Kick-off: indoor robot that carries its own PC

Our robotics club wants one small wheeled robot for trying out navigation programs at home and at meetings. Volume: one a year. Parts and outside work may cost €500, not counting the computer.

The computer is given: a laptop base without its screen, 291 x 200 x 36 mm, 2 kg, 19 V and 30 W. Its ports are in the long edge beside the empty hinge bay. The bay lies 11 mm below the keyboard and keeps two pairs of M2.5 inserts, 280 mm apart. Don't drill the case. The 25-pin printer port is free for control; the serial port must stay reachable for a tether.

What we need:
- No more than 470 x 360 x 220 mm and 7 kg, so that it fits its shelf and one person can lift it.
- At least 0.25 m/s, and a full turn inside a 600 mm passage.
- Dry indoor floors, with mats, 1 in 12 ramps and door strips up to 6 mm high.
- It must notice a touch on any side, high or low. Whatever is touched must take a steady 40 N push.
- It must look ahead and square to either side, with a picture and a distance, and sweep from one side to the other within a second.
- The programs must know each wheel's travel in steps of 2 mm or finer.
- A 12 V supply, to suit our charger, for an hour at 45 W. The battery must come out without lifting off the computer.
- One switch, reached from above, stops everything. An ordinary infrared remote can also stop it.
- Visitors should see the works from all sides.

One member builds and repairs it with hand tools. Processes and suppliers are open.

# The design

I begin with the laptop, because it is the largest thing aboard. If it lies across the robot, its 291 mm must fit between the side guards. A guard that moves 6 mm on bolts needs about 34 mm from bolt head to bolt tail on each side. That makes 359 mm of the 360 allowed, with nothing left for plugs or errors. So the laptop lies lengthwise, with its ports to the left, and the length limit takes the rest.

A full turn in a 600 mm passage rules out car steering. Two driven wheels on one axle turn the robot on the spot. The farthest corner, on the rear guard, is 262 mm from the centre, so the robot sweeps a 524 mm circle.

**Keeping two wheels on an uneven floor**

I allow 6.3 kg, or 62 N. I estimate the centre of mass 16 mm behind the axle. A single rear castor would do at rest, but hard braking would tip the robot on its nose, so it gets a ball at each end, 122 mm ahead and 140 mm behind.

Rigid balls fail at a ramp. With the wheels at the foot of a 1 in 12 slope, the front ball is 10.2 mm up, and the line between the balls passes 122/12 x 140/262 = 5.4 mm above the wheels' floor. The wheels would hang. Each ball therefore sits on a sprung arm that gives 5.7 mm. The front arm yields at about 4 N so that it climbs easily. The rear one yields at about 15 N, because it carries 62 x 16/140 = 7 N at rest and must not sag.

The wheels are 55 mm across. At 100 rpm they give π x 0.055 x 100/60 = 0.29 m/s. The ramp asks for 62/12 = 5.2 N, or 0.07 N m a wheel. The tyres slip at about 40 N in all, which is 0.55 N m a wheel. A 37 mm gearmotor rated 0.35 N m, with 1.2 N m at stall, climbs all day and can spin its tyres for a moment. The wheel runs on the gearbox's own shaft; the tyre's middle is only 8 mm beyond the boss, so I add no outer bearing.

**Channels that carry motors and laptop**

Separate motor brackets and laptop posts would mean many pieces. Instead, a 150 mm length of 75 x 30 x 2 aluminium channel stands on each side. Its wall holds the gearmotor, and a cradle plate on four standoffs steadies the motor's can. Its top flange carries the laptop on two printed pads. Both channels are the same piece, turned half round. They are bolted to a 347 x 220 x 2 mm aluminium plate that sees little bending from the laptop, whose weight goes almost straight to the wheels. Two stacks of standoffs hold up the laptop's rear overhang.

The lowest screw heads clear the floor by 7.6 mm.

The battery, ten C cells in a 130 x 52 x 52 mm pack, lies between the motors under two straps. It holds 12 x 4.5 = 54 Wh. The rear ball stands 45 mm off centre, so the pack can slide out past it.

The pads are glued to the laptop and screwed from below, through 7 mm holes in plate and flange. Four screws hold the computer down. The main and regulator boards stand on a bent sheet carrier that uses the four hinge inserts and hooks over the keyboard's edge.

**Feeling a touch on four sides**

Each side has a clear acrylic panel on sprung M4 bolts, with two lever switches behind it. Acrylic shows the works and cuts cleanly by laser. A rubber strip would be simpler, but would miss a chair rung at laptop height.

The bolts slide in flanged brass bushes. On the tall panels each lever lies midway between upper and lower bolt, so it moves half the 6 mm stroke when only the top or the bottom is hit. It needs 1.8 mm. The low front panel has one switch above its bolts and one below. Each switch sits on a 0.3 mm spring leaf, which the panel bends once the switch has tripped, so the switch does not take the blow. Bent wings on the side panels guard the front corners.

A tall bracket must carry 40 N at its upper bolt, 92 mm above the middle of its foot. At the foot's 4.5 mm hole, 13.5 x 2.5 mm of metal is left: 40 x 92 / 14.1 = 261 MPa. Aluminium 5052 would yield, so the brackets are zinc-plated S355.

**Measuring and looking**

Gearmotors with encoders would strain the budget. A slotted disc on the wheel would need 87 slots for 2 mm steps. An 11 mm brass roller pressed on the tyre turns a 24-slot disc instead: π x 11/24 = 1.4 mm a slot. An elastic cord loads it. A roller can slip on dirt. This stays open until its count is checked on a measured run; if it falls short, the cord must be tightened.

Camera and infrared ranger stand on a hobby servo at the front. It turns 90° either way at 260°/s, so a full sweep takes 0.7 s. The head weighs about 50 g, and the servo's steady 0.11 N m is far more than it needs.

**Making one robot for €500**

One robot pays for no tools. Most flat and bent pieces are laser-cut, odd shapes are printed in nylon, wheel centres, rollers and bushes are turned, and the housings are sawn from stock channel. Fasteners, drives and connectors are bought.

The budget also decides the motor drive: for each motor, one relay for direction and one transistor for speed, where a full bridge needs four transistors. Two linear 5 V regulators share up to 1.5 A. They turn 7 x 1.5 = 10.5 W into heat, hence their finned sinks, whose temperature is still to be worked out. A step-up converter makes the laptop's 19 V and cuts off under 10 V to spare the cells.

The printer port's ribbons split between the main board and a front board, which reads the bumpers and the infrared receiver and can pull a stop line. The head's ribbon arches over with slack for the full swing. Motor leads enter the left housing through sleeving. The supply passes an 8 A fuse, a plug where the laptop deck parts from the chassis, and a two-pole rocker on the laptop's corner.

I build upward: castors, housings and wheels, brackets, battery, panels, head, laptop, then carrier and boards. To change the battery I part its plug, undo the feet of the rear brackets and the rear end stop, slacken the straps, and slide the pack out backward.

**Check against the memo**

- Size: met, about 421 x 320 x 193 mm over bolt heads and wires. With the changes below it is 195 mm high, and the front guard has 470 - 421 = 49 mm of length to stand in, less what the bumpers' longer stroke takes.
- Mass: 6.3 kg estimated, 6.2 kg of pieces and 0.1 kg of wires. Of the changes below, thicker brackets add some 0.3 kg and higher panels 0.2 kg. That makes 6.8 kg and leaves only 0.2 kg for the front guard and the stiffened plate; to be weighed.
- Speed: 0.29 m/s forward at the motor's rated speed; to be tested loaded. In reverse the robot has to be held to 0.1 m/s, which is under the 0.25 m/s asked: missed until the bumpers' stroke is longer. Turning: met, 524 mm.
- Ramp: missed, since the front panel can touch the slope; the rest is to be tested. Torque is enough, arm travel by only 5.7 - 5.4 = 0.3 mm, to be measured on the printed arms. But the front ball can rise its full 5.7 mm while the robot is still level. At the front brackets' screws, 38 mm ahead of it, the slope is then 5.7 + 38/12 = 8.9 mm high. Button heads, 7.8 mm over the floor, would touch it, so here and under the servo posts the screws are countersunk flush with the plate. The M4 heads are deeper than the 2 mm plate and reach into 5.5 mm holes in the short brackets. Even so the plate's front edge, 50 mm ahead of the ball, clears the slope by only 10 - 5.7 - 50/12 = 0.1 mm, and may scrape. The front panel, 72 mm ahead, has 12 - 5.7 - 72/12 = 0.3 mm, but can hang 0.4 mm lower in its holes, and touches. The panel must sit higher and the plate's edge be bevelled. Strip: missed at a square edge. The underside clears 6 mm, but a wheel that meets a square 6 mm edge slowly needs a grip of about 0.8, and the tyres have 40/(62 - 7) = 0.73. They must grip better or be larger. Mats: to be tested.
- Touch on every side: missed high up at the front. The front panel ends 54 mm above the floor, which leaves the head's view free, so a rail at laptop height meets the head before any switch; only the ranger can warn of it. A slim sprung guard with its own switches must stand ahead of the head, as high as the boards' tops; where it may cross the view has to be tried. The other panels end at 134 to 157 mm, and the boards' tops stand above them. That is a miss too: these panels must rise to 195 mm, which makes the keyboard and the main switch harder to reach. Elsewhere to be tested at corners and edges.
- 40 N push: the brackets stand it between them and up to the upper bolts; the plate under their feet and the unguarded head are to be tested. Missed toward the tall panels' top edges and upper outer corners. At the left panel's rear top corner one bracket sees 60 N at 142 mm, about 600 MPa, and bends. To replace it I undo one foot screw, two panel bolts and the switch leaf. Under the higher panels the tall brackets must be 5 mm thick: 60 x 182 / 56 = 195 MPa. The 2 mm plate must be stiffened at their feet: even 60 mm of its width would see 60 x 182 / 40 = 273 MPa, and yield. A pushed wing alone could give some 12 mm and land on the front board's edge or a fuse post, so a short bracket on the plate stops each wing after 7.5 mm.
- View: met without the front guard, with the lens 97 mm up and the front panel 54 mm; to be tested with it. Sweep: met, 90° each way; 0.7 s at the servo's rated speed.
- Travel steps: met, 1.4 mm, while the roller doesn't slip.
- 12 V: met by ten cells of 1.2 V. Whether the club's charger suits NiMH, the 2 A fuse and the 7.4 x 5.0 socket has to be asked. An hour at 45 W: 54/45 = 1.2 h from a fresh pack; to be tested as it ages.
- Battery removal, undrilled case and visible works: met. Single switch: met with the present panels; behind the higher rear one it lies 195 - 135 = 60 mm deep, and reaching it there is to be tested. The serial port has a window in the left panel: met. Remote stop: to be tested.
- Cost: not costed; parts and outside work must be priced against the €500 before I order. Stock channel, laser-cut sheet, the relay drive and the tyre rollers serve it.
- Hand tools: they do for screws, glue, solder and ties; pressing the clinch nuts in a vice is to be tried.

One more weakness: after a square hit trips the switches, 4.2 mm of stroke is left. That is enough to brake from 0.1 m/s (1.2 m/s²), but full speed would need 10 m/s², more than the tyres can give. So the main board's controller must hold the robot to 0.1 m/s in reverse, where the head cannot look, and forward from the moment the ranger sees something ahead within 300 mm until the robot turns away. When the robot turns on the spot, its farthest corner moves 262/125 = 2.1 times as fast as the wheels, so the controller must then hold these to 0.05 m/s. What the ranger misses is still hit at full speed, so the stroke left after the trip must grow beyond 0.29²/(2 x 40/6.3) = 6.6 mm, plus what the relays' delay takes.

Still open, since the model that follows has none of these changes yet:
- Touch high up, and the 40 N push: both hold up its release. The front guard's place before the camera, the higher panels, the thicker brackets with their switches and the plate's stiffening have to be worked out together, within the mass that is left.
- The bumpers' stroke, the grip on strips and the room under the nose on ramps, which hold it up too.

design.py (build123d, millimetres) builds the pieces and their assembly, and ends with product, the parts list, where each made piece names the folder of its shop programs. Its other words: bodies: what moves as one, the first standing still; joins: how the copies of a body hold; joints: a tree, each at 0 in the pose drawn; stops: copies that meet at the end of a range; couples: gears, screws, belts and cables; followers: pushed along until they touch; rolls: how it runs on the floor; springs: their two ends; cables: drawn only; order: each copy with the way it comes from, and how far; show: about six seconds of the product at work; along: threaded on before the wire is fixed; bends: pressed aside as the other moves; yearly: how many are made in a year; spec: the ratings, loads, sizes and flows of such a product; drives: what moves each axis. Part 1 of 4:

FILE: design.py
"""BOB 2: a two-wheeled indoor robot that carries a laptop base, with a panning sensor head and four sprung bumpers.

x points to the rear, y to the robot's right, z up; the origin is on the floor under the middle of the axle.
"""
import math

from build123d import *


# ---- Screws and holes
CLEAR = {1.6: 1.8, 2: 2.2, 2.5: 2.7, 3: 3.4, 4: 4.5}
PITCH = {2: 0.4, 2.5: 0.45, 3: 0.5, 4: 0.7, 12: 1}
PAN_HEAD = {1.6: (3.2, 1.3), 2: (4, 1.6), 2.2: (4.2, 1.8), 2.5: (5, 2.1), 2.9: (5.5, 2.4), 3: (5.6, 2.4)}  # ISO 7045: across, high
CHEESE_HEAD = {3: (5.5, 2, 0.8), 4: (7, 2.6, 1.2)}  # ISO 1207: across, high, slot
BUTTON_HEAD, SUNK_HEAD = {3: (5.7, 1.65, 2), 4: (7.6, 2.2, 2.5)}, {3: (6.7, 2), 4: (9, 2.5)}  # ISO 7380: across, high, key; ISO 10642: across, key
WAFER_HEAD, WAFER_L = (5, 0.8), 6  # M2.5 laptop screw: across, high
NUT = {1.6: (3.2, 1.3), 2: (4, 1.6), 3: (5.5, 2.4), 4: (7, 3.2), 12: (14, 3)}  # over flats, high
WASHER, LOCK_NUT_H = (7, 3.2, 0.5), 4  # ISO 7089 M3; ISO 10511 M3
CLINCH = {3: (6.3, 1.5, 4.2, 0.9), 4: (7.9, 2, 5.4, 0.9)}  # clinch nuts: body and shank
POST_FLATS = {2.5: 5, 3: 5.5}
POST_THREAD, POST_STUD = 8, 6
EDGE_BREAK = 0.3  # chamfer on turned pieces

# ---- Base plate
PLATE_FRONT, PLATE_REAR, PLATE_W, PLATE_T, PLATE_Z = -172, 175, 220, 2, 10
DECK = PLATE_Z + PLATE_T
PROP_X, PROP_Y, PROP_STEP, PROP_STACK = 158, 91, 20, 4
SUNK_RELIEF = 5.5  # heads under the plate are low or sunk, so that they pass over a 6.4 mm door strip

# ---- Castors: a ball on a sprung arm at each end keeps the wheels down on mats, door strips and a 1 in 12 ramp
CASTOR_AT = [((-122, 0), 90), ((140, 45), 180)]  # ball, and the way to its pivot; the rear one stands clear of the battery's way out
CASTOR_BALL, CASTOR_CUP, CASTOR_RIM_Z, CASTOR_TOP, CASTOR_CIRCLE, CASTOR_THREAD, CASTOR_HOLE = 25, 32, 8, 29, 22, 6, 36
CASTOR_SCREWS = [(CASTOR_CIRCLE / 2 * math.cos(math.radians(a)), CASTOR_CIRCLE / 2 * math.sin(math.radians(a))) for a in (60, 180, 300)]
SWING_W, SWING_T, SWING_FOOT, SWING_BOSS, SWING_LIFT = 20, 6, (22, 28), 13, 6.5  # the ball rises 5.7
SWING_X, SWING_Z, SWING_PIN, SWING_PLAY, SWING_SPRING_X, SWING_PEG = 50, 21, (4, 35), 0.3, 74, (8.5, 4)
MOUNT_W, MOUNT_T, MOUNT_CHEEK, MOUNT_TOP, MOUNT_SCREW_X = 36, 3, (38, 58), 27, 43
MOUNT_SCREWS = [(MOUNT_SCREW_X, s * ((MOUNT_W + SWING_W) / 4 + SWING_PLAY / 2)) for s in (-1, 1)]
CASTOR_SPRING_D, CASTOR_SPRING_FITTED = 12, CASTOR_TOP - DECK - MOUNT_T
CASTOR_SPRINGS = {"front": (0.8, 4, 27), "rear": (1.2, 4.5, 24)}  # wire, coils, free length: the front ball gives at 4 N, the rear one at 15 N

# ---- Drive, given for the left side; the right one is the same, turned half round
HOUSING_FRONT, HOUSING_REAR, HOUSING_H, HOUSING_W, HOUSING_T, HOUSING_Y = -69, 81, 75, 30, 2, 113
HOUSING_Z = PLATE_Z - HOUSING_T
HOUSING_TOP, HOUSING_MID, WALL_Y = HOUSING_Z + HOUSING_H, HOUSING_Z + HOUSING_H / 2, HOUSING_Y - HOUSING_T
HOUSING_BOLTS, HOUSING_BOLT_Y = (-62, 66), 97
LEAD_HOLE, LEAD_HOLE_D, SLEEVING_D, SLEEVING_BORE, SLEEVING_R = (42, 75), 8, 8.4, 6, 9
SLEEVING_WAY = [(64, -116, 112), (64, -121, 92), (LEAD_HOLE[0], -125, LEAD_HOLE[1]), (LEAD_HOLE[0], -106, LEAD_HOLE[1])]  # round the motors' wires
BATTERY_SOCKET_AT, BATTERY_PLUG = (64, 47), (15, 20)  # the laptop deck takes its 12 V here, and is unplugged here
EARTH_AT = (65, 60)
RING_D, RING_HOLE, RING_T, RING_BARREL, RING_SLEEVE = 5.7, 3.2, 0.75, (3.3, 4.2, 9), (4.3, 5, 15)  # crimp ring M3: diameter, from, to
TYRE_D, TYRE_W, WHEEL_Y, AXLE_Z = 55, 10, 120, 27.5
RIM_D, RIM_BORE, RIM_W, WEB_T, HUB_D, HUB_L = 37, 34.5, 6.5, 3, 14, 13
WHEEL_HOLES, WHEEL_HOLE_D, WHEEL_HOLE_CIRCLE = 6, 8.5, 25
HUB_SCREW_Z, HUB_SCREW_L, WHEEL_ANGLE = 10, 8, 120  # screwed in by its slot before the tyre goes on; a spanner reaches it after
GEARBOX_D, GEARBOX_L, GEARBOX_OFF, GEARBOX_RING, CAN_D, CAN_L = 37, 24, 7, 31, 34.5, 30.8  # 37 mm spur gearmotor
SHAFT_D, SHAFT_FLAT, SHAFT_L, FLAT_L, BOSS_D, BOSS_H, BOSS_HOLE, MOTOR_TAG_X = 6, 5.5, 21, 12, 12, 6, 12.5, 11
HUB_DEPTH, HUB_VENT = WALL_Y + SHAFT_L - WHEEL_Y, 4  # the shaft's end stops on the bore's floor, with the hub 3 clear of the gearbox
MOTOR_Z = AXLE_Z + GEARBOX_OFF
MOTOR_SCREWS = [(GEARBOX_RING / 2 * math.cos(math.radians(a)), MOTOR_Z + GEARBOX_RING / 2 * math.sin(math.radians(a))) for a in (30, 150, 210, 330)]
CRADLE_SCREWS = [(x, z) for x in (-43, 43) for z in (30, 51)]
CRADLE_L, CRADLE_H, CRADLE_T, CRADLE_Z, CRADLE_POST, CRADLE_BORE = 98, 44, 2, 36, 30, 34.8

# ---- Odometer: a roller on the tyre turns a slotted disc
THIN, THIN_R = 1, 1.5  # sheet of strap and arm, and its bend radius
PIVOT_X, PIVOT_Z, SLEEVE_D, SLEEVE_BORE, SLEEVE_L, PIVOT_HOLE = 18.5, 68.5, 4.5, 3.1, 19, 4.7
STRAP_W, STRAP_LAP, STRAP_DROP = 15, 10, 21
ARM_TIP, ARM_Z, ARM_W, ARM_SPAN, ARM_Y, INNER_EAR, OUTER_EAR = -49, 62, 13, 18, 122.5, 20, 11
ARM_LIFT, NOTCH, NOTCH_Y = 8.8, 2, -3  # the notch keeps the band on the tip
ROLLER_D, ROLLER_L, ROLLER_BORE, ROLLER_ANGLE, ROLLER_BITE, SPIGOT_D, SPIGOT_L = 11, 7, 2.1, 21, 0.1, 4.96, 1.6
ROLLER_REACH = (TYRE_D + ROLLER_D) / 2 - ROLLER_BITE
ROLLER_X, ROLLER_Z = -ROLLER_REACH * math.cos(math.radians(ROLLER_ANGLE)), AXLE_Z + ROLLER_REACH * math.sin(math.radians(ROLLER_ANGLE))
DISC_D, DISC_T, DISC_BORE, DISC_SLOTS, SLOT_W, SLOT_L, SLOT_R, DISC_Y = 21, 1, 5, 24, 0.9, 2.6, 8, 117.2
BLOCK_TOP, BLOCK_BOSS, BLOCK_BRIDGE, BLOCK_GAP, BLOCK_SCREW_X, BLOCK_PILOT = 19, 7, 9, (-2, 7.2), 5.5, 1.7
PIN_D, PIN_L, PIN_SEAT = 2, 14, 2.1
BARRIER, BARRIER_SLOT, BARRIER_Z = (5, 6.4, 9), 3, 6.5  # light barrier: along, across, high; its foot over the roller's axis
BAND_D, BAND_LOW, BAND_HIGH, BAND_HOLE = 1.2, (-64, 20), (35, 108), 2  # tied stretched by half, it presses the roller on with 0.7 N

# ---- Bumpers
BRACKET_W, BRACKET_T, BRACKET_R, BRACKET_CROWN = 18, 2.5, 4, 4
TALL_H, TALL_FOOT, TALL_FOOT_HOLES, SPARE_HOLE = 105, 66, (21, 55), 4.5
SHORT_H, SHORT_FOOT, SHORT_FOOT_HOLE = 35, 27, 18
BOLT_LOW, BOLT_STEP, BOLT_FRONT = 37.5, 34, 32.5
BOLT_HIGH = BOLT_LOW + 2 * BOLT_STEP
LEFT_Y, RIGHT_Y, REAR_X, FRONT_X = -145, 138, 206, -178  # outer faces of the brackets
LEFT_BRACKETS, RIGHT_BRACKETS, REAR_BRACKETS, FRONT_BRACKETS = (-86.5, 92.5), (-93, 111), (-72, 72), (-49, 49)
WING_STOP_X, WING_STOP_IN = -160, 29  # a short bracket behind each wing catches it 1.5 beyond the panel's stroke
SEAT_D, SEAT_T, SEAT_SLEEVE, SEAT_BORE, STROKE = 12, 1, 6.6, 4.2, 6
SEAT_HOLE, SEAT_SPIGOT, SEAT_SPIGOT_L = 6, 5.94, 2.4
SPRING_D, SPRING_WIRE, SPRING_COILS, SPRING_FREE, SPRING_FITTED = 8.5, 0.5, 4.5, 13, 11  # all alike, and long enough for 4.2 of stroke after the switch trips
PANEL_T, PANEL_HOLE, PANEL_CORNER, PANEL_Z = 4, 4.8, 1.5, 16
PANEL_GAP = SEAT_T + SPRING_FITTED
SIDE_PANEL_FRONT, LEFT_PANEL_REAR, LEFT_PANEL_TOP, RIGHT_PANEL_REAR, RIGHT_PANEL_TOP = -109, 181, 155, 170, 134
WINDOW, WINDOW_R = [(1, 97), (56, 103), (56, 136), (1, 129)], 7  # lets a tether reach the serial port
WING_L, WING_H, WING_ANGLE, WING_R, WING_ROOT = 53, 29, 38, 4, 2  # bent hot, to guard the front corners
WING_BLEND = PANEL_T / 2  # radius between the wing's upper edge and the panel's front edge
REAR_PANEL_W, REAR_PANEL_TOP, REAR_STEP_Y, REAR_STEP, REAR_CORNER = 278, 157, 33, 4, 5
FRONT_PANEL_W, FRONT_PANEL_Z, FRONT_PANEL_TOP = 228, 12, 54
SWITCH, SWITCH_BELOW, SWITCH_HOLES, SWITCH_TAGS, SWITCH_TAG_L = (12.8, 6.5, 5.8), 1.5, 6.5, 5.08, 3.5  # subminiature lever switch
LEVER_AT, LEVER_L, LEVER_W, LEVER_LIFT, LEVER_SWING = (-5.4, 5.3), 10.8, 3.2, 12.5, 10.5
LEVER_FREE, LEVER_TRIPS, LEVER_ENDS, LEVER_GAP = 7.8, 6.4, 5.8, 0.1  # its tip over the holes; it trips after 1.8 of the stroke, the leaf's give included
# Each switch is screwed to a spring leaf behind its bracket. Once it has tripped, the panel lands on the leaf's ear and bends the leaf
LEAF_T, LEAF_R, LEAF_SCREW, LEAF_NOTCH, LEAF_WIDE_TO, LEAF_NECK, LEAF_EAR, LEAF_EAR_Y = 0.3, 1.2, 5.5, 9, 10, 6.5, (28, 39.5), 11
LEAF_REACH = 33.5
LEAF_SET, LEAF_FLEX = 0.8, 14  # the slots set the switch by 0.8 each way; degrees at the end of the stroke
SWITCH_Z = BRACKET_T + PANEL_GAP - LEVER_GAP - LEVER_FREE  # its holes, over the bracket's back
LEAF_EAR_TOP = SWITCH_Z + (LEVER_TRIPS + LEVER_ENDS) / 2

# ---- Supply
BATTERY, BATTERY_CELL, BATTERY_PLAY, BATTERY_LEAD_Z = (130, 52, 52), 26, 0.5, 58  # ten C cells, 12 V 4.5 Ah: an hour at 45 W
FOAM, FOAM_FITTED = (20, 44, 3), 2  # pads under the straps
CLAMP_X, CLAMP_W, CLAMP_T, CLAMP_R, CLAMP_FOOT, CLAMP_BOLT_Y = 30, 20, 1.5, 1.5, 18, 37.5
PACK_PLUG, PACK_PLUG_AT, PACK_PITCH = (32, 13, 9), (-122, 96), 6  # lies in the open corner, where a hand parts it
CONVERTER, CONVERTER_AT, CONVERTER_HOLES, CONVERTER_LUG_T = (58, 40, 22), (-78, -53), 70, 2
FUSE_PLATE, FUSE_PLATE_T, FUSE_POSTS = (-163, -139, 41, 111), 2, [(-144, 46), (-144, 106)]  # fuses and charge socket face up, beside the laptop
FUSES_AT, CHARGE_AT = [(-153, 58), (-153, 78)], (-153, 98)
NECK_D, NECK_HOLE = 12, 12.2  # M12 x 1 of the panel sockets and fuse holders
FUSE_CAP, FUSE_NECK, FUSE_BODY, FUSE_TAGS = (14.5, 9), 12, (10, 24), [(0, 0, -30), (5.7, 0, -20)]  # the end tag takes the battery's side
SOCKET_FLANGE, SOCKET_NECK, SOCKET_TAGS = (13.8, 2), 14, [(0, -4, -18.5), (0, 0, -18.5)]  # sleeve, centre pin
BARREL_D, BARREL_L, BARREL_PINS = 5.5, 9, (2.1, 2.5)  # DC plugs 5.5 x 2.1 and 5.5 x 2.5
CHARGE_BARREL = (5, 7.4, 12)  # DC plug 7.4 x 5.0: pin, barrel, length; the charger fits none of the 5 V sockets
ROCKER_L, ROCKER_W, ROCKER_RIM, ROCKER_CUT_L, ROCKER_CUT_W, ROCKER_PANEL_MIN, ROCKER_PANEL_MAX, ROCKER_DEPTH, ROCKER_TILT = 31, 25, 2.2, 28.5, 22, 0.8, 3, 17, 8
ROCKER_TABS, ROCKER_TAB_W, ROCKER_TAB_L, ROCKER_AT = [(0, -5.5), (0, 5.5), (-10, -5.5), (-10, 5.5)], 6.3, 9, (183.5, -83, 133)  # minus, plus; then the same, switched
ROCKER_TAB_T, RECEPTACLE = 0.8, (4, 8.4, 20)  # insulated push-on receptacles
BED_ROWS = [(0, 0, 26, 34), (-17, 0, 26, 34), (-28, -1, 24, 32), (-38, -3, 20, 30)]
BED_LEDGE, BED_LUG, BED_LUG_Z = 2, (8, 3.5, 24), -23  # the lug lies round the laptop's corner

# ---- Laptop base
LAPTOP_FRONT, LAPTOP_REAR, LAPTOP_LEFT, LAPTOP_RIGHT, LAPTOP_Z, LAPTOP_WALL = -120.5, 170.5, -94, 106, 94, 2
BAY_TOP, KEYBOARD_LEFT, KEYBOARD_TOP, KEY_FLOOR = 25, -9, 36, 31  # heights over its underside
KEY_PITCH, KEY_H, KEY_FIRST, KEY_ROW, FUNCTION_ROW = 19, 7, 167.5, 94, 13
KEY_ROWS = [  # from the space bar inward, from the rear forward: width in pitches, count, shade
    [(1.25, 1, "dark"), (1, 2, "dark"), (1, 1, "light"), (3.75, 1, "light"), (1, 1, "dark"), (1, 1, "light"), (1, 5, "dark")],
    [(1.75, 1, "dark"), (1, 10, "light"), (1.25, 1, "dark"), (1, 2, "dark")],
    [(1.25, 1, "dark"), (1, 11, "light"), (1.75, 1, "dark"), (1, 1, "dark")],
    [(1, 1, "dark"), (1, 13, "light"), (1, 1, "dark")],
    [(0.5, 1, "light"), (1, 12, "light"), (1.5, 1, "dark"), (1, 1, "dark")],
    [(1, 15, "dark")]]
PORT_Z, PORT_RECESS, PORT_DEPTH = 14, (-83, 53), 2.5
VIDEO_PORT, PRINTER_PORT, SERIAL_PORT = (-64, 16.3, 24.99), (-17, 38.4, 47.04), (29.5, 16.9, 24.99)  # D-sub: place, shell, screws
PRINTER_SLOT_Y = 9
DOCK, DOCK_Z, POWER_BAY = (62, 158), (5, 14), (-103, -87)
HINGE_SEAT, HINGE_X, HINGE_Y, HINGE_THREAD = 7, (-115, 165), (-80, -69), 6  # the M2.5 inserts that held the screen's two hinges
HINGE_SCREWS = [(x, y) for x in HINGE_X for y in HINGE_Y]
RIM_LUG, RIM_LUGS_X = (12, 1.2, 2), (-62, 25, 112)  # catches of the cover that was taken off
MOTHERBOARD_Z, POWER_BOARD_Z = 5, 18
PAD, PAD_X, PAD_Y = (27, 30, LAPTOP_Z - HOUSING_TOP), (-51, 54), 95
PAD_PILOT, ACCESS_D = (2.3, 9), 7  # four screws, driven through the plate, free the laptop
# The boards' posts stand on a carrier that lies on the bay's rim, screwed to the hinge seats and hooked on the keyboard's edge
CARRIER_T, CARRIER_R, CARRIER_Z, HOOK_X, HOOK_W, HOOK_Y = 1.5, 1.5, LAPTOP_Z + BAY_TOP, 30, 20, (-18, -13.5, -6.7)
CARRIER = [(-119.5, -92.5), (169.5, -92.5), (169.5, -43), (142, -43), (142, -86.5), (68.5, -86.5), (68.5, -9.5), (56, -9.5), (56, HOOK_Y[0]), (-74, HOOK_Y[0]), (-74, -9.5), (-119.5, -9.5)]
CARRIER_WINDOWS = [(-104, -54, -62, -28), (-32, 54, -74, -30), (-66, -56, -88.5, -69)]  # the small one clears the mouse lead's tie
SHEET, SHEET_T, SHEET_Z = (-120, 68, -86.5, -10.5), 1, CARRIER_Z + CARRIER_T
POST_Z = SHEET_Z + SHEET_T
MOUSE_AT, MOUSE_D, MOUSE_TIE_X = (-77, -80), 13, -61
TIE_W, TIE_T, PLUG_GRIP = 3.6, 1, 0.04
TAPE, TAPE_T = [(SHEET[0], SHEET[3]), (-94, SHEET[3]), (-94, -36), (-112, -39), (SHEET[0], -54)], 0.2

# ---- Boards: left, right, near and far edge, and the places of the large parts
BOARD_T, GRID = 1.6, 2.54
MAIN_BOARD, MAIN_POST = (-88, 70, -94.5, 5.5), 25
MAIN_HOLES = [(63, -15), (-82, -16), (-44, -68), (7.5, -83), (50, -83)]
MAIN_Z = POST_Z + MAIN_POST
MAIN_TOP = MAIN_Z + BOARD_T
RELAY, RELAY_X, RELAY_Y = (12.4, 29, 25), (18.3, 39.3), -62
SINK_W, SINK_H, SINK_WEB, SINK_FIN, SINK_FIN_PITCH, SINK_FINS, SINK_DEPTH, SINK_LIP, SINK_HOLE_X = 25, 43, 3.5, 1.3, 3.4, 3, 12, 5, 17.5
SINK_Y, SINK_EDGES = -36.5, (0, 54)
TO220, TAB_T, TAB_TOP, TAB_HOLE_Z, TO220_LEGS, TO220_ROW = (10, 4.5, 9), 1.3, 19.5, 16.7, 4, 2.7
BIG_CAP, MAIN_CAP_AT = (13, 25), (57, -64)
SMALL_CAP, SMALL_CAPS_AT = (5, 11), [(-12, -82), (-70, -25)]
BUTTON_AT, JACKS_AT, JACK, JACK_AXIS = (-23, -48), [(-82, -85), (-3.5, -85)], (9, 14.5, 11), 6.5
JACK_TAGS, JACK_TAG_HOLE = [(0, 6.5), (0, 0.5), (4.7, 3.5)], 1.6  # centre pin, sleeve, switch
RIBBON_HEADER, RIBBON_PLUG_H, RIBBON_PITCH = (20.3, 8.9, 9), 16, 1.27
HEAD_PORT_AT, PC_PORT_AT, SERVO_PLUG_AT, ODOMETER_PORT_X = (-46, -12), (-59, -84), (-84, -31), (-37, -24)
ODOMETER_PLUG, SIDE_PADS_AT = (10.2, 5.8, 13), (-68, -62)  # the six-way ribbon is soldered in from below
MOTOR_PLUG_X, MOTOR_PLUG_Y, MOTOR_PIN_Y, TERMINAL = (20.3, 38), -88, 3, (10, 8, 10)
POWER_TERMINALS = [(64, -77), (64, -88.5)]
LCD, LCD_HOLES, LCD_BEZEL, LCD_VIEW, LCD_AT, LCD_POST, LCD_PINS, LCD_PIN_1 = (80, 36), (75, 31), (71.3, 24.3, 6), (64.5, 16), (6, 9), 20, 16, 32  # 1602 module
LCD_POSTS = [(LCD_AT[0] + s * LCD_HOLES[0] / 2, LCD_AT[1] - LCD_HOLES[1] / 2) for s in (-1, 1)]
LCD_HEADER_AT = (LCD_AT[0] + LCD_PIN_1 - GRID * (LCD_PINS - 1) / 2, LCD_POSTS[0][1])
REGULATOR_BOARD, REGULATOR_POST, REGULATOR_HOLES = (112, 168, -95, -42), 20, [(158, -86), (150, -50)]
REGULATOR_Z = SHEET_Z + REGULATOR_POST
REGULATOR_TOP = REGULATOR_Z + BOARD_T
COMB_L, COMB_W, COMB_H, COMB_GAP, COMB_AT = 32, 13, 38, 1, (128, -60)
REGULATOR_CAP_AT, INLET_AT, OUTLET_AT = (150.5, -73), (162.5, -61), (144, -91)
FRONT_BOARD, FRONT_POST, FRONT_HOLES = (-166, -108, -111, -30), 25, [(-113, -76), (-140, -36), (-143, -103)]
FRONT_Z = DECK + FRONT_POST
FRONT_TOP = FRONT_Z + BOARD_T
RECEIVER, RECEIVER_AT, FRONT_PORTS_AT, BUMPER_PADS_AT = (15, 13, 13), (-157, -66), [(-114, -97), (-121, -39)], (-131, -73)
STOP_PADS = [(-120.5, -83), (-118, -83)]
BUMPER_PLUG = (8 * GRID, 2 * GRID, 9.5)  # hangs under the front board
DRIVE_PLUGS = [((69, -112, 146), (25, -15, -22), (16, 7, 12)), ((111, -115, 138), (28, -1, 20), (8, -14, -16))]  # middle, along, across from the red pole to the yellow
DRIVE_PLUG, DRIVE_PITCH = (36, 23, 8), 5.08
OUTLET_PADS = [(OUTLET_AT[0] + (1.5 - k) * DRIVE_PITCH, OUTLET_AT[1]) for k in range(4)]  # 5 V, ground, ground, 12 V
LOOM_D, LOOM_AT, LOOM_WAY = 8, (46, -98, 167), (25, -12, -20)  # where the tie gathers the power leads
LINK_D, LINK_UP = 1, 4
MAIN_LINKS = [  # wire links on the board's upper side: signal, colour, corners in grid steps
    ("LCD_E", "pink", [(-16, -15), (-15, -11), (-9, -6), (-2, -4)]), ("LCD_RS", "pink", [(-14, -15), (-12, -10), (-11, -6), (-15, -4), (-15, -1)]),
    ("RANGE", "violet", [(-15, -14), (-14, -10), (-19, -10), (-21, -8), (-22, -2)]), ("SERVO", "orange", [(-18, -14), (-19, -11), (-25, -7), (-28, -4)]),
    ("LCD_D4", "white", [(-10, 1), (-7, 0), (-3, -2)]), ("STOP", "pink", [(-25, -23), (-29, -25), (-29, -35)]), ("ODO_LA", "violet", [(-14, -22), (-9, -24), (-8, -29)]),
    ("ODO_RA", "white", [(-20, -23), (-18, -25), (-18, -29)]), ("GND", "white", [(-6, -23), (-6, -27), (-7, -30)]), ("GND", "white", [(-33, -22), (-34, -25), (-33, -29)]),
    ("VCC", "white", [(26, -9), (27, -6), (27, -1), (22, -1)]), ("GND", "white", [(3, -26), (3, -31), (11, -31)])]
FRONT_LINKS = [("IR", "white", [(-56, -18), (-57, -21), (-57, -24)]), ("PC_ACK", "pink", [(-57, -35), (-53, -36), (-48, -36)]), ("PC_D6", "pink", [(-53, -41), (-51, -42), (-48, -42)]),
               ("PC_BUSY", "blue", [(-57, -33), (-54, -32), (-50, -33)])]

# ---- Sensor head, on a standard hobby servo; it looks along its own y
HEAD_X, HEAD_ANGLE, SERVO_POST = -150, 12, 45
SERVO_Z = DECK + SERVO_POST
SERVO, SERVO_UP, SERVO_AXIS, SERVO_EARS, SERVO_EAR_T, SERVO_HOLES, SERVO_HOLE = (40.4, 20, 36.7), 10, 10.1, 54.5, 2.5, (49.5, 10), 4.4
SERVO_MID, SERVO_SEAMS, SERVO_LEAD_Z, SERVO_WIRE = SERVO[0] / 2 - SERVO_AXIS, (4.9, -17.5), -22.7, 1.3
SERVO_POSTS = [(HEAD_X + s * SERVO_HOLES[1] / 2, SERVO_MID + s * SERVO_HOLES[0] / 2) for s in (-1, 1)]
SPLINE_D, SPLINE_TEETH, SPLINE_TOP, SPLINE_THREAD, COLLAR_D, COLLAR_TOP = 5.9, 25, 15.4, 4.8, 13, 11.6
HORN_D, HORN_T, HORN_TOP, HORN_CIRCLE = 20, 3, 16.6, 14
HORN_SCREWS = [(sx * HORN_CIRCLE / math.sqrt(8), sy * HORN_CIRCLE / math.sqrt(8)) for sx in (-1, 1) for sy in (-1, 1)]
HEAD_Z = SERVO_Z + HORN_TOP
HEAD_TOP = HEAD_Z + BOARD_T
HEAD_BOARD, HEAD_CENTRE_HOLE, HEAD_RIBBON_AT, HEAD_PINS_AT = (-19.5, 19.5, -25, 14), 7, (0, -13.5), (2, -21.5)
STRIP_W, STRIP_T, STRIP_X, STRIP_BACK, STRIP_TOE, STRIP_H, STRIP_R, STRIP_HOLE_Z = 10, 2, 14.5, 14, -5, 48, 4, 27  # thick enough for a knock on the head
CAMERA, CAMERA_FOOT, LENS_Z = (40, 53), 6, 22  # board; heights over the head board
SENSOR_GAP, LENS_L = 4, 12  # looking ahead, the lens stays 4.8 behind the front panel's face at the end of its stroke
RANGER, RANGER_BODY, RANGER_NOSE, RANGER_EARS, RANGER_Z = (29.5, 13.5, 13), 7.5, 8.4, 37, 51
RANGER_TIE_Z = (RANGER_NOSE + TIE_W) / 2 + 0.05  # on the ledge over its nose, below the camera board's edge

BELOW, ABOVE = (Align.CENTER, Align.CENTER, Align.MAX), (Align.CENTER, Align.CENTER, Align.MIN)
X, Y, Z = Vector(1, 0, 0), Vector(0, 1, 0), Vector(0, 0, 1)


def block(x0, x1, y0, y1, z0, z1, mode=Mode.ADD):
    """A box between its faces, in the part that is being built."""
    with Locations(((x0 + x1) / 2, (y0 + y1) / 2, (z0 + z1) / 2)):
        Box(abs(x1 - x0), abs(y1 - y0), abs(z1 - z0), mode=mode)


def rod(d, start, end, mode=Mode.ADD):
    """A cylinder from point to point, in the part that is being built."""
    way = Vector(end) - Vector(start)
    with Locations(Plane(start, z_dir=way)):
        Cylinder(d / 2, way.length, align=ABOVE, mode=mode)


def folded(plane, corners, thickness, radius):
    """The section of a bent strip whose middle line runs through corners."""
    with BuildSketch(plane) as section:
        with BuildLine():
            FilletPolyline(*corners, radius=radius + thickness / 2)
        trace(line_width=thickness)
    return section.sketch


def at(point, z_dir=Z, x_dir=None):
    return Location(Plane(point, x_dir=x_dir, z_dir=z_dir))


def point(place, x=0, y=0, z=0):
    return (place * Pos(x, y, z)).position


def heading(place, x=0, y=0, z=0):
    return point(place, x, y, z) - place.position


# ---- Places
SIDES, HANDS = [Rot(0, 0, 0), Rot(0, 0, 180)], ["left", "right"]
STATIONS = [*[Location((x, LEFT_Y, 0), -90) for x in LEFT_BRACKETS], *[Location((x, RIGHT_Y, 0), 90) for x in RIGHT_BRACKETS],
            *[Location((REAR_X, y, 0), 0) for y in REAR_BRACKETS], *[Location((FRONT_X, y, 0), 180) for y in FRONT_BRACKETS]]  # x points outward
TALL, SHORT = STATIONS[:6], STATIONS[6:]
BATTERY_STOPS = [side * Pos(-BATTERY[0] / 2 - BATTERY_PLAY, 0, 0) for side in SIDES]  # a short bracket against each end
WING_STOPS = [Location((WING_STOP_X, LEFT_Y + WING_STOP_IN, 0), -90), Location((WING_STOP_X, RIGHT_Y - WING_STOP_IN, 0), 90)]
SHORT_ANGLES = SHORT + BATTERY_STOPS + WING_STOPS
FOOT_BOLTS, SUNK_BOLTS = [point(s, -TALL_FOOT_HOLES[1]) for s in TALL], [point(s, -SHORT_FOOT_HOLE) for s in SHORT_ANGLES]
LOW_BOLTS = [s * at((0, 0, z), X, Y) for stations, z in ((TALL, BOLT_LOW), (SHORT, BOLT_FRONT)) for s in stations]  # z points outward
HIGH_BOLTS = [s * at((0, 0, BOLT_HIGH), X, Y) for s in TALL]
# On a tall bracket the lever's tip lies midway between the bolts, so it moves half the stroke however high or low the panel is hit.
# One front switch lies below the bolts and one above, so that a panel that only tilts trips one of them.
LEAF_ANGLES = [270, 90, 270, 270, 270, 90, 0, 180]  # down from the upper bolt, up from the lower one, or outward across the bolt
LEAVES = [(HIGH_BOLTS if angle == 270 else LOW_BOLTS)[k] * Location((0, 0, -BRACKET_T), angle) * Pos(LEAF_SCREW if k < len(TALL) else -LEAF_SCREW, 0, 0) for k, angle in enumerate(LEAF_ANGLES)]
SWITCHES = [leaf * at((LEAF_REACH, -LEAF_EAR_Y - LEAF_T - SWITCH[2], SWITCH_Z), Y, -X) for leaf in LEAVES]
CASTORS, ENDS = [Location((*xy, 0), angle) for xy, angle in CASTOR_AT], ["front", "rear"]
WHEELS = [side * at((0, -WHEEL_Y, AXLE_Z), -Y, X) * Rot(0, 0, WHEEL_ANGLE) for side in SIDES]
MOTORS = [side * at((0, -WALL_Y, AXLE_Z), -Y, -X) for side in SIDES]
HEAD = Location((HEAD_X, 0, 0), HEAD_ANGLE)
LAPTOP = Pos(0, 0, LAPTOP_Z)
ROCKER_PLACE = Location(ROCKER_AT, 90)
SERVO_PLACE = Location((HEAD_X, 0, SERVO_Z), -90)
BATTERY_SOCKET = at((BATTERY_SOCKET_AT[0], -HOUSING_Y, BATTERY_SOCKET_AT[1]), -Y, -X)
FUSE_TOP = SERVO_Z + FUSE_PLATE_T
FUSES, CHARGE_SOCKET = [Pos(*xy, FUSE_TOP) for xy in FUSES_AT], Pos(*CHARGE_AT, FUSE_TOP)
RECEPTACLES = [ROCKER_PLACE * Pos(*xy, -ROCKER_DEPTH) for xy in ROCKER_TABS]
EARTH_RING = at((EARTH_AT[0], WASHER[2] - WALL_Y, EARTH_AT[1]), Y, -X)
HOUSING_SCREWS = [point(side, x, -HOUSING_BOLT_Y) for side in SIDES for x in HOUSING_BOLTS]
PAD_SCREWS = [point(side, x, -PAD_Y) for side in SIDES for x in PAD_X]
CLAMP_SCREWS = [Vector(sx * CLAMP_X, sy * CLAMP_BOLT_Y) for sx in (-1, 1) for sy in (-1, 1)]
SUPPLY_SCREWS = [Vector(CONVERTER_AT[0] + s * CONVERTER_HOLES / 2, CONVERTER_AT[1]) for s in (-1, 1)]
MOUNT_HOLES = [point(castor, *xy) for castor in CASTORS for xy in MOUNT_SCREWS]
PROPS = [(PROP_X, s * PROP_Y) for s in (-1, 1)]
DECK_POSTS = FRONT_HOLES + FUSE_POSTS + PROPS  # the servo's posts have sunk screws
DRIVE_SINKS = [Location((x, SINK_Y, MAIN_TOP), turn) for x, turn in zip(SINK_EDGES, (0, 180))]
COMBS = [Location((*COMB_AT, REGULATOR_TOP), turn) * Pos(COMB_GAP / 2, 0, 0) for turn in (0, 180)]
TRANSISTORS = [Pos(point(sink, SINK_HOLE_X) - Y * SINK_WEB / 2) for sink in DRIVE_SINKS]  # the tab's back lies on y = 0
REGULATORS = [comb * Location((SINK_WEB, 0, 0), 90) for comb in COMBS]
RIBBON_PORTS = [Location((*HEAD_PORT_AT, MAIN_TOP), 90), Location((*PC_PORT_AT, MAIN_TOP), 180), Location((*FRONT_PORTS_AT[0], FRONT_TOP), 270),
                Pos(*FRONT_PORTS_AT[1], FRONT_TOP), HEAD * Location((*HEAD_RIBBON_AT, HEAD_TOP), 180)]  # pin 1 and the ribbon's blue wire lie at -x
TERMINALS = [*[Location((*xy, MAIN_TOP), 90) for xy in POWER_TERMINALS], Location((*INLET_AT, REGULATOR_TOP), 90)]
DRIVE_CONNECTORS = [at(middle, Vector(along).cross(Vector(across)), along) for middle, along, across in DRIVE_PLUGS]
LOOM_TIE = at(LOOM_AT, Vector(LOOM_WAY).cross(-Z - X), LOOM_WAY)
MOUSE = at((*MOUSE_AT, POST_Z + MOUSE_D / 2), X, Y)
ANGLED_PLUG = Pos(JACKS_AT[0][0], JACKS_AT[0][1] - JACK[1] / 2, MAIN_TOP + JACK_AXIS)
POWER_PLUG = Pos(sum(POWER_BAY) / 2, LAPTOP_LEFT + PORT_DEPTH + LAPTOP_WALL, LAPTOP_Z + PORT_Z)
PRINTER_PLUG = Pos(PRINTER_PORT[0], LAPTOP_LEFT + PORT_DEPTH, LAPTOP_Z + PORT_Z)


# ---- Chassis
def make_base_plate():
    with BuildPart() as plate:
        with BuildSketch():
            with Locations(((PLATE_FRONT + PLATE_REAR) / 2, 0)):
                RectangleRounded(PLATE_REAR - PLATE_FRONT, PLATE_W, 1.5)
        extrude(amount=PLATE_T)
        with Locations(*FOOT_BOLTS, *CLAMP_SCREWS):
            Hole(CLEAR[4] / 2)
        with Locations(*HOUSING_SCREWS):
            Hole(SUNK_RELIEF / 2)
        with Locations(*DECK_POSTS, *SUPPLY_SCREWS, *MOUNT_HOLES):
            Hole(CLEAR[3] / 2)
        with Locations(*PAD_SCREWS):
            Hole(ACCESS_D / 2)
        with Locations(*CASTORS):
            Hole(CASTOR_HOLE / 2)
        for d, places in ((3, SERVO_POSTS), (4, SUNK_BOLTS)):  # flush heads, which clear the foot of a ramp
            with Locations(*[under(xy, 0) for xy in places]):
                CounterSinkHole(CLEAR[d] / 2, SUNK_HEAD[d][0] / 2, 2 * PLATE_T, 90)
    return plate.part


def make_castor_arm():
    """Its origin lies on the floor under the ball. Its foot rests on the plate, and the spring lifts its tail."""
    peg_d, peg_l = SWING_PEG
    with BuildPart() as arm:
        with BuildSketch(Plane.XY.offset(CASTOR_TOP)):
            Circle(CASTOR_CUP / 2)
            SlotCenterPoint((SWING_SPRING_X / 2, 0), (SWING_SPRING_X, 0), SWING_W)
        extrude(amount=SWING_T)
        with BuildSketch(Plane.XZ):
            Polygon((SWING_FOOT[0], DECK), (SWING_FOOT[1], DECK), (SWING_X, SWING_Z - SWING_BOSS / 4), (SWING_X + SWING_BOSS / 4, SWING_Z), (SWING_X + SWING_BOSS, CASTOR_TOP),
                    (SWING_FOOT[0], CASTOR_TOP), align=None)
            with Locations((SWING_X, SWING_Z)):
                Circle(SWING_BOSS / 2)
        extrude(amount=SWING_W / 2, both=True)
        with Locations((SWING_SPRING_X, 0, CASTOR_TOP)):
            Cylinder(peg_d / 2, peg_l, align=BELOW)
        with Locations(at((SWING_X, 0, SWING_Z), Y)):
            Hole((SWING_PIN[0] + SWING_PLAY) / 2)
        with Locations(*CASTOR_SCREWS):
            Hole(CLEAR[3] / 2)
    return arm.part


def make_castor_mount():
    """A fork for the arm. Its peg centres the spring, and meets the arm's peg at the end of the lift."""
    (peg_d, peg_l), lift, gap = SWING_PEG, math.radians(SWING_LIFT), SWING_W / 2 + SWING_PLAY
    peg_top = SWING_Z + (CASTOR_TOP - peg_l - SWING_Z) * math.cos(lift) - (SWING_SPRING_X + peg_d / 2 - SWING_X) * math.sin(lift)
    with BuildPart() as mount:
        block(MOUNT_CHEEK[0], SWING_SPRING_X + SWING_W / 2, -MOUNT_W / 2, MOUNT_W / 2, DECK, DECK + MOUNT_T)
        fillet(mount.edges().filter_by(Axis.Z).group_by(Axis.X)[-1], SWING_W / 2)
        with BuildSketch(Plane.XZ) as cheek:
            Polygon((MOUNT_CHEEK[0], DECK), (SWING_SPRING_X, DECK), (SWING_SPRING_X, DECK + 2 * MOUNT_T), (MOUNT_CHEEK[1], MOUNT_TOP), (MOUNT_CHEEK[0], MOUNT_TOP), align=None)
            fillet(cheek.vertices().group_by(Axis.Y)[-1], 4)
        extrude(amount=MOUNT_W / 2, both=True)
        block(*MOUNT_CHEEK, -gap, gap, DECK, MOUNT_TOP, Mode.SUBTRACT)
        block(MOUNT_CHEEK[1], SWING_SPRING_X, -gap, gap, DECK + MOUNT_T, MOUNT_TOP, Mode.SUBTRACT)
        rod(peg_d, (SWING_SPRING_X, 0, DECK), (SWING_SPRING_X, 0, peg_top))
        with Locations(at((SWING_X, 0, SWING_Z), Y)):
            Hole(SWING_PIN[0] / 2 + 0.05)  # glue line
        with Locations(*[at((*xy, DECK), -Z) for xy in MOUNT_SCREWS]):
            Hole(PAD_PILOT[0] / 2, PAD_PILOT[1])
    return mount.part


def coil(d, wire, length):
    with BuildPart() as spring:
        Cylinder(d / 2, length, align=ABOVE)
        Hole(d / 2 - wire)
    return spring.part


def make_front_castor_spring():
    return coil(CASTOR_SPRING_D, CASTOR_SPRINGS["front"][0], CASTOR_SPRING_FITTED)


def make_rear_castor_spring():
    return coil(CASTOR_SPRING_D, CASTOR_SPRINGS["rear"][0], CASTOR_SPRING_FITTED)


def wall_holes():
    """x, height over the floor and diameter of each hole in the housing's wall."""
    small = [*MOTOR_SCREWS, *CRADLE_SCREWS, (PIVOT_X, PIVOT_Z), EARTH_AT]
    return [*[(*xz, CLEAR[3]) for xz in small], (0, AXLE_Z, BOSS_HOLE), (*LEAD_HOLE, LEAD_HOLE_D), (*BATTERY_SOCKET_AT, NECK_HOLE), (*BAND_LOW, BAND_HOLE)]


def flange_holes():
    """x, distance from the robot's middle and diameter of each hole in a flange; 1 for the lower flange, -1 for the upper."""
    return [*[(x, PAD_Y, ACCESS_D, 1) for x in PAD_X], *[(x, PAD_Y, CLEAR[3], -1) for x in PAD_X], (*BAND_HIGH, BAND_HOLE, -1)]


def make_drive_housing():
    """Channel lying on its back; y points to the floor."""
    with BuildPart() as housing:
        with BuildSketch(Plane.YZ.offset(HOUSING_FRONT)):
            Rectangle(HOUSING_H, HOUSING_W, align=(Align.CENTER, Align.MIN))
            with Locations((0, HOUSING_T)):
                Rectangle(HOUSING_H - 2 * HOUSING_T, HOUSING_W, align=(Align.CENTER, Align.MIN), mode=Mode.SUBTRACT)
        extrude(amount=HOUSING_REAR - HOUSING_FRONT)
        for x, z, d in wall_holes():
            with Locations((x, HOUSING_MID - z, HOUSING_T)):
                Hole(d / 2, HOUSING_T)
        for x, y, d, side in flange_holes():
            with Locations(at((x, side * HOUSING_H / 2, HOUSING_Y - y), side * Y)):
                Hole(d / 2, HOUSING_T)
        with Locations(*[at((x, HOUSING_H / 2, HOUSING_Y - HOUSING_BOLT_Y), Y) for x in HOUSING_BOLTS]):
            CounterSinkHole(CLEAR[4] / 2, SUNK_HEAD[4][0] / 2, 2 * HOUSING_T, 90)
    return housing.part


def make_motor_cradle():
    """Steadies the motor's can; y is the height over the floor."""
    with BuildPart() as cradle:
        with BuildSketch():
            with Locations((0, CRADLE_Z)):
                RectangleRounded(CRADLE_L, CRADLE_H, 4)
        extrude(amount=CRADLE_T)
        with Locations((0, MOTOR_Z)):
            Hole(CRADLE_BORE / 2)
        with Locations(*CRADLE_SCREWS):
            Hole(CLEAR[3] / 2)
    return cradle.part


def make_wheel_centre():
    with BuildPart() as wheel:
        Cylinder(RIM_D / 2, RIM_W, align=ABOVE)
        chamfer(wheel.edges().group_by(Axis.Z)[-1], EDGE_BREAK)
        with Locations((0, 0, WEB_T)):
            Cylinder(RIM_BORE / 2, RIM_W, align=ABOVE, mode=Mode.SUBTRACT)
        Cylinder(HUB_D / 2, HUB_L, align=ABOVE)
        chamfer(wheel.edges().group_by(Axis.Z)[-1], EDGE_BREAK)
        Hole(HUB_VENT / 2)
        Cylinder(SHAFT_D / 2, HUB_DEPTH, align=ABOVE, mode=Mode.SUBTRACT)  # H7 for the gearbox's 6 mm D shaft
        with PolarLocations(WHEEL_HOLE_CIRCLE / 2, WHEEL_HOLES, 90):
            Hole(WHEEL_HOLE_D / 2)
        rod(3, (0, 0, HUB_SCREW_Z), (0, HUB_D / 2 + 1, HUB_SCREW_Z), Mode.SUBTRACT)  # M3, over the shaft's flat
    return wheel.part


def make_tyre():
    with BuildPart() as tyre:
        Cylinder(TYRE_D / 2, TYRE_W, align=ABOVE)
        Hole(RIM_D / 2 + 0.02)  # glue line
    return tyre.part


def clamp_line():
    side, top, toe = (BATTERY[1] + CLAMP_T) / 2 + BATTERY_PLAY, BATTERY[2] + FOAM_FITTED + CLAMP_T / 2, BATTERY[1] / 2 + BATTERY_PLAY + CLAMP_FOOT
    return [(-toe, CLAMP_T / 2), (-side, CLAMP_T / 2), (-side, top), (side, top), (side, CLAMP_T / 2), (toe, CLAMP_T / 2)]


def make_battery_strap():
    with BuildPart() as strap:
        extrude(folded(Plane.XZ, clamp_line(), CLAMP_T, CLAMP_R), CLAMP_W / 2, both=True)
        with Locations((-CLAMP_BOLT_Y, 0), (CLAMP_BOLT_Y, 0)):
            Hole(CLINCH[4][2] / 2)  # for an M4 clinch nut
    return strap.part


def make_battery_pad():
    with BuildPart() as pad:
        with BuildSketch():
            RectangleRounded(FOAM[0], FOAM[1], 2)
        extrude(amount=FOAM[2])
    return pad.part


def make_laptop_pad():
    length, width, height = PAD
    with BuildPart() as pad:
        with BuildSketch():
            RectangleRounded(length, width, 8)
        extrude(amount=height)
        fillet(pad.edges().group_by(Axis.Z)[-1], 5)
        with BuildSketch(Plane.XY.offset(height)):  # the lobe that spreads under the laptop
            with Locations((0, width / 4 - 1)):
                SlotOverall(length + 12, width / 2)
        extrude(amount=-height * 0.7, taper=20)
        rod(PAD_PILOT[0], (0, 0, 0), (0, 0, PAD_PILOT[1]), Mode.SUBTRACT)
    return pad.part


def make_switch_bed():
    """White cup on the laptop's corner. The rocker snaps into its top; it is open at the rear, where the leads are pushed on and a bumper bolt passes."""
    rear, corner, bottom = LAPTOP_REAR - ROCKER_AT[0], LAPTOP_LEFT - ROCKER_AT[1], BED_ROWS[-1][0]
    length, width = ROCKER_CUT_L + 0.2, ROCKER_CUT_W
    with BuildPart() as bed:
        for z, x, along, across in BED_ROWS:
            with BuildSketch(Plane.XY.offset(z)):
                with Locations((x, 0)):
                    RectangleRounded(along, across, 3 - z / 12)
        loft(ruled=True)
        block(rear - BED_LUG[0], rear + 5, corner - TIE_T - 0.2 - BED_LUG[1], corner, BED_LUG_Z - BED_LUG[2] / 2, BED_LUG_Z + BED_LUG[2] / 2)
        with Locations((rear - BED_LUG[0] / 2, corner, BED_LUG_Z)):
            Box(TIE_W + 1, 2 * TIE_T + 0.4, BED_LUG[2], mode=Mode.SUBTRACT)  # the tie's way
        Box(width, length, 2 * BED_LEDGE, mode=Mode.SUBTRACT)  # cut-out of a 31 x 25 rocker
        block(-width / 2, width / 2, -length / 2 - 0.8, length / 2 + 0.8, -BED_LEDGE, -ROCKER_DEPTH - 0.5, Mode.SUBTRACT)
        block(-10, width, -12.4, 2.4, -ROCKER_DEPTH - 0.5, bottom, Mode.SUBTRACT)  # the receptacles' room
        block(1, width, 0, length, -ROCKER_DEPTH - 0.5, bottom, Mode.SUBTRACT)  # the bolt's
    return bed.part


def make_fuse_plate():
    with BuildPart() as plate:
        block(*FUSE_PLATE, 0, FUSE_PLATE_T)
        fillet(plate.edges().filter_by(Axis.Z), 3)
        with Locations(*FUSES_AT, CHARGE_AT):
            Hole(NECK_HOLE / 2)
        with Locations(*FUSE_POSTS):
            Hole(CLEAR[3] / 2)
    return plate.part


def hook_line():
    root, web, tip = HOOK_Y
    return [(root, CARRIER_T / 2), (web, CARRIER_T / 2), (web, KEYBOARD_TOP - BAY_TOP + CARRIER_T / 2), (tip, KEYBOARD_TOP - BAY_TOP + CARRIER_T / 2)]


def carrier_blank():
    """The carrier's flat part, with its windows."""
    with BuildSketch() as blank:
        Polygon(*CARRIER, align=None)
        fillet(blank.vertices(), 3)
        for x0, x1, y0, y1 in CARRIER_WINDOWS:
            with Locations(((x0 + x1) / 2, (y0 + y1) / 2)):
                RectangleRounded(x1 - x0, y1 - y0, 3, mode=Mode.SUBTRACT)
    return blank.sketch

def make_board_carrier():
    with BuildPart() as carrier:
        extrude(carrier_blank(), CARRIER_T, dir=Z)
        extrude(folded(Plane.YZ.offset(HOOK_X), hook_line(), CARRIER_T, CARRIER_R), HOOK_W / 2, both=True)
        with Locations(*MAIN_HOLES, *REGULATOR_HOLES):
            Hole(CLINCH[3][2] / 2)  # for M3 clinch nuts
        with Locations(*HINGE_SCREWS):
            Hole(CLEAR[2.5] / 2)
    return carrier.part


def make_insulating_sheet():
    left, right, near, far = SHEET
    with BuildPart() as sheet:
        block(left, right, near, far, 0, SHEET_T)
        with Locations(*MAIN_HOLES):
            Hole(CLEAR[3] / 2)
        with Locations(*[(HINGE_X[0], y) for y in HINGE_Y]):
            Hole(WAFER_HEAD[0] / 2 + 0.5)
        with Locations((MOUSE_TIE_X, MOUSE_AT[1] + MOUSE_D / 2 + 1)):
            Box(TIE_W + 1.4, 2, 2 * SHEET_T, mode=Mode.SUBTRACT)
        block(HOOK_X - HOOK_W / 2 - 1, HOOK_X + HOOK_W / 2 + 1, HOOK_Y[0], far, 0, SHEET_T, Mode.SUBTRACT)
    return sheet.part


# ---- Odometer
def strap_line():
    return [(STRAP_LAP, THIN / 2), (-SLEEVE_L - THIN / 2, THIN / 2), (-SLEEVE_L - THIN / 2, -STRAP_DROP)]


def make_odometer_strap():
    """Its origin lies on the housing's upper outer edge."""
    with BuildPart() as strap:
        extrude(folded(Plane.XZ, strap_line(), THIN, THIN_R), STRAP_W / 2, both=True)
        with Locations(at((-SLEEVE_L, 0, PIVOT_Z - HOUSING_TOP), X)):
            Hole(CLEAR[3] / 2, THIN)
    return strap.part


def ear_line():
    side = (ARM_SPAN - THIN) / 2
    return [(-side, OUTER_EAR), (-side, THIN / 2), (side, THIN / 2), (side, INNER_EAR)]


def make_odometer_arm():
    """Its origin lies on its underside, below the pivot; the tall ear is the upper stop."""
    with BuildPart() as arm:
        extrude(folded(Plane.YZ, ear_line(), THIN, THIN_R), STRAP_W / 2, both=True)
        block(ARM_TIP - PIVOT_X, 0, -ARM_W / 2, ARM_W / 2, 0, THIN)
        with Locations((ARM_TIP - PIVOT_X, NOTCH_Y)):
            Box(2 * NOTCH, NOTCH, 2 * THIN, mode=Mode.SUBTRACT)
        with Locations(at((0, 0, PIVOT_Z - ARM_Z), Y)):
            Hole(PIVOT_HOLE / 2)
        with Locations(*[(ROLLER_X - PIVOT_X + s * BLOCK_SCREW_X, 0) for s in (-1, 1)]):
            Hole(CLEAR[2.5] / 2)
    return arm.part


def make_pivot_sleeve():
    with BuildPart() as sleeve:
        Cylinder(SLEEVE_D / 2, SLEEVE_L, align=ABOVE)
        chamfer(sleeve.edges().group_by(Axis.Z)[-1], EDGE_BREAK)
        Hole(SLEEVE_BORE / 2)
    return sleeve.part


def make_odometer_block():
    """A fork round the roller, whose axis is y."""
    top = ARM_Z - ROLLER_Z
    with BuildPart() as fork:
        with BuildSketch(Plane.XZ.offset(-ARM_SPAN / 2)) as side:
            half = [(BLOCK_BOSS / 2, -BLOCK_BOSS / 2), (BLOCK_TOP / 2, top - 6), (BLOCK_TOP / 2, top)]
            Polygon(*half, *[(-x, z) for x, z in half[::-1]], align=None)
            fillet([v for v in side.vertices() if v.Y < top - 1], 3.5)
        extrude(amount=(ARM_SPAN + ARM_W) / 2)
        fillet(fork.faces().sort_by(Axis.Y)[0].edges().sort_by(Axis.Z)[:-1], 1.5)
        block(-BLOCK_TOP, BLOCK_TOP, -ARM_W, ARM_SPAN / 2 - PIN_L, -BLOCK_BOSS, top - BLOCK_BRIDGE, Mode.SUBTRACT)
        block(-BLOCK_TOP, BLOCK_TOP, *BLOCK_GAP, -BLOCK_BOSS, top - BLOCK_BRIDGE, Mode.SUBTRACT)
        inner = ARM_Y - DISC_Y + DISC_T / 2 - BARRIER[1] / 2
        block(-BARRIER[0] / 2 - 0.1, BARRIER[0] / 2 + 0.1, inner, ARM_SPAN, BARRIER_Z, top, Mode.SUBTRACT)  # seat of the light barrier
        with Locations(at((0, 0, 0), Y)):
            Hole(PIN_SEAT / 2)
        with Locations((-BLOCK_SCREW_X, 0, top), (BLOCK_SCREW_X, 0, top)):
            Hole(BLOCK_PILOT / 2, BLOCK_BRIDGE + 0.5)
    return fork.part


def make_odometer_roller():
    with BuildPart() as roller:
        Cylinder(ROLLER_D / 2, ROLLER_L, align=BELOW)
        Cylinder(SPIGOT_D / 2, SPIGOT_L, align=ABOVE)
        chamfer(roller.edges().group_by(Axis.Z)[-1], EDGE_BREAK)
        Hole(ROLLER_BORE / 2)
    return roller.part


def make_odometer_disc():
    with BuildPart() as disc:
        with BuildSketch():
            Circle(DISC_D / 2)
            Circle(DISC_BORE / 2, mode=Mode.SUBTRACT)
            with PolarLocations(SLOT_R, DISC_SLOTS):
                Rectangle(SLOT_L, SLOT_W, mode=Mode.SUBTRACT)
        extrude(amount=DISC_T)
    return disc.part


# ---- Bumpers
def bracket_line(foot, height):
    return [(-foot, BRACKET_T / 2), (-BRACKET_T / 2, BRACKET_T / 2), (-BRACKET_T / 2, height)]


def bracket(foot, height, foot_holes, holes, leaf_rows, foot_d=CLEAR[4]):
    """An angle with a crowned top: its outer face lies on x = 0. holes: height over the floor, diameter; leaf_rows: heights of the pairs of M2."""
    with BuildPart() as angle:
        extrude(folded(Plane.XZ, bracket_line(foot, height - BRACKET_CROWN), BRACKET_T, BRACKET_R), BRACKET_W / 2, both=True)
        with BuildSketch(Plane.YZ):
            with BuildLine():
                crown = ThreePointArc((-BRACKET_W / 2, height - BRACKET_CROWN), (0, height), (BRACKET_W / 2, height - BRACKET_CROWN))
                Line(crown @ 1, crown @ 0)
            make_face()
        extrude(amount=BRACKET_T, dir=-X)
        with Locations(*[(-x, 0, BRACKET_T) for x in foot_holes]):
            Hole(foot_d / 2, BRACKET_T)
        for z, d in holes:
            with Locations(at((0, 0, z - DECK), X)):
                Hole(d / 2, BRACKET_T)
        with Locations(*[at((0, s * LEAF_SCREW, z - DECK), X) for z in leaf_rows for s in (-1, 1)]):
            Hole(1, BRACKET_T)  # M2 for a switch leaf of either hand
    return angle.part


TALL_LEAF_ROWS, SHORT_LEAF_ROWS = (BOLT_LOW + LEAF_SCREW, BOLT_HIGH - LEAF_SCREW), (BOLT_FRONT - LEAF_SCREW, BOLT_FRONT + LEAF_SCREW)


def make_tall_bracket():
    return bracket(TALL_FOOT, TALL_H, TALL_FOOT_HOLES, [(BOLT_LOW, SEAT_HOLE), (BOLT_LOW + BOLT_STEP, SPARE_HOLE), (BOLT_HIGH, SEAT_HOLE)], TALL_LEAF_ROWS)


def make_short_bracket():
    return bracket(SHORT_FOOT, SHORT_H, [SHORT_FOOT_HOLE], [(BOLT_FRONT, SEAT_HOLE)], SHORT_LEAF_ROWS, SUNK_RELIEF)  # the sunk heads are deeper than the plate


def make_spring_seat():
    """A flanged bush: the bolt slides in it, and its sleeve guides the spring and ends the panel's stroke."""
    with BuildPart() as seat:
        Cylinder(SEAT_D / 2, SEAT_T, align=ABOVE)
        Cylinder(SEAT_SLEEVE / 2, PANEL_GAP - STROKE, align=ABOVE)
        chamfer(seat.edges().group_by(Axis.Z)[-1], EDGE_BREAK)
        Cylinder(SEAT_SPIGOT / 2, SEAT_SPIGOT_L, align=BELOW)
        Hole(SEAT_BORE / 2)
    return seat.part


def make_bumper_spring():
    return coil(SPRING_D, SPRING_WIRE, SPRING_FITTED)


def panel(outline, bolts_along, bolt_heights, window=None, square=None):
    """A clear panel; y is the height over the floor. Its corners are rounded, but for the one named square."""
    with BuildPart() as pane:
        with BuildSketch() as shape:
            Polygon(*outline, align=None)
            fillet([v for v in shape.vertices() if (v.X, v.Y) != square], PANEL_CORNER)
            if window:
                with BuildLine():
                    FilletPolyline(*window, radius=WINDOW_R, close=True)
                make_face(mode=Mode.SUBTRACT)
        extrude(amount=PANEL_T)
        with Locations(*[(x, z) for x in bolts_along for z in bolt_heights]):
            Hole(PANEL_HOLE / 2)
    return pane.part


def corners(x0, x1, y0, y1):
    return [(x0, y0), (x1, y0), (x1, y1), (x0, y1)]


def left_pane():
    return panel(corners(SIDE_PANEL_FRONT, LEFT_PANEL_REAR, PANEL_Z, LEFT_PANEL_TOP), LEFT_BRACKETS, (BOLT_LOW, BOLT_HIGH), WINDOW, (SIDE_PANEL_FRONT, PANEL_Z))


def right_pane():
    return panel(corners(SIDE_PANEL_FRONT, RIGHT_PANEL_REAR, PANEL_Z, RIGHT_PANEL_TOP), RIGHT_BRACKETS, (BOLT_LOW, BOLT_HIGH), square=(SIDE_PANEL_FRONT, PANEL_Z))


def winged(pane, inward):
    """A side panel with its wing; inward: the way along z in which that is bent."""
    turn, root = math.radians(WING_ANGLE), SIDE_PANEL_FRONT - WING_ROOT
    knee = Vector(root - (WING_R + PANEL_T / 2) * math.tan(turn / 2), PANEL_T / 2)
    tip = knee + Vector(-math.cos(turn), inward * math.sin(turn)) * (WING_L + root - knee.X)
    with BuildPart() as side:
        add(pane)
        extrude(folded(Plane.XZ.offset(-PANEL_Z), [(SIDE_PANEL_FRONT, PANEL_T / 2), knee, tip], PANEL_T, WING_R), WING_H, dir=Y)
        with BuildSketch():
            with Locations((SIDE_PANEL_FRONT, PANEL_Z + WING_H)):
                Rectangle(WING_BLEND, WING_BLEND, align=(Align.MAX, Align.MIN))
                with Locations((-WING_BLEND, WING_BLEND)):
                    Circle(WING_BLEND, mode=Mode.SUBTRACT)
        extrude(amount=PANEL_T)
        fillet([e for e in side.faces().sort_by(Axis.X)[0].edges() if e.length < WING_H / 2], PANEL_CORNER)
    return side.part


def make_left_panel():
    return winged(left_pane(), -1)


def make_right_panel():
    return winged(right_pane(), 1)
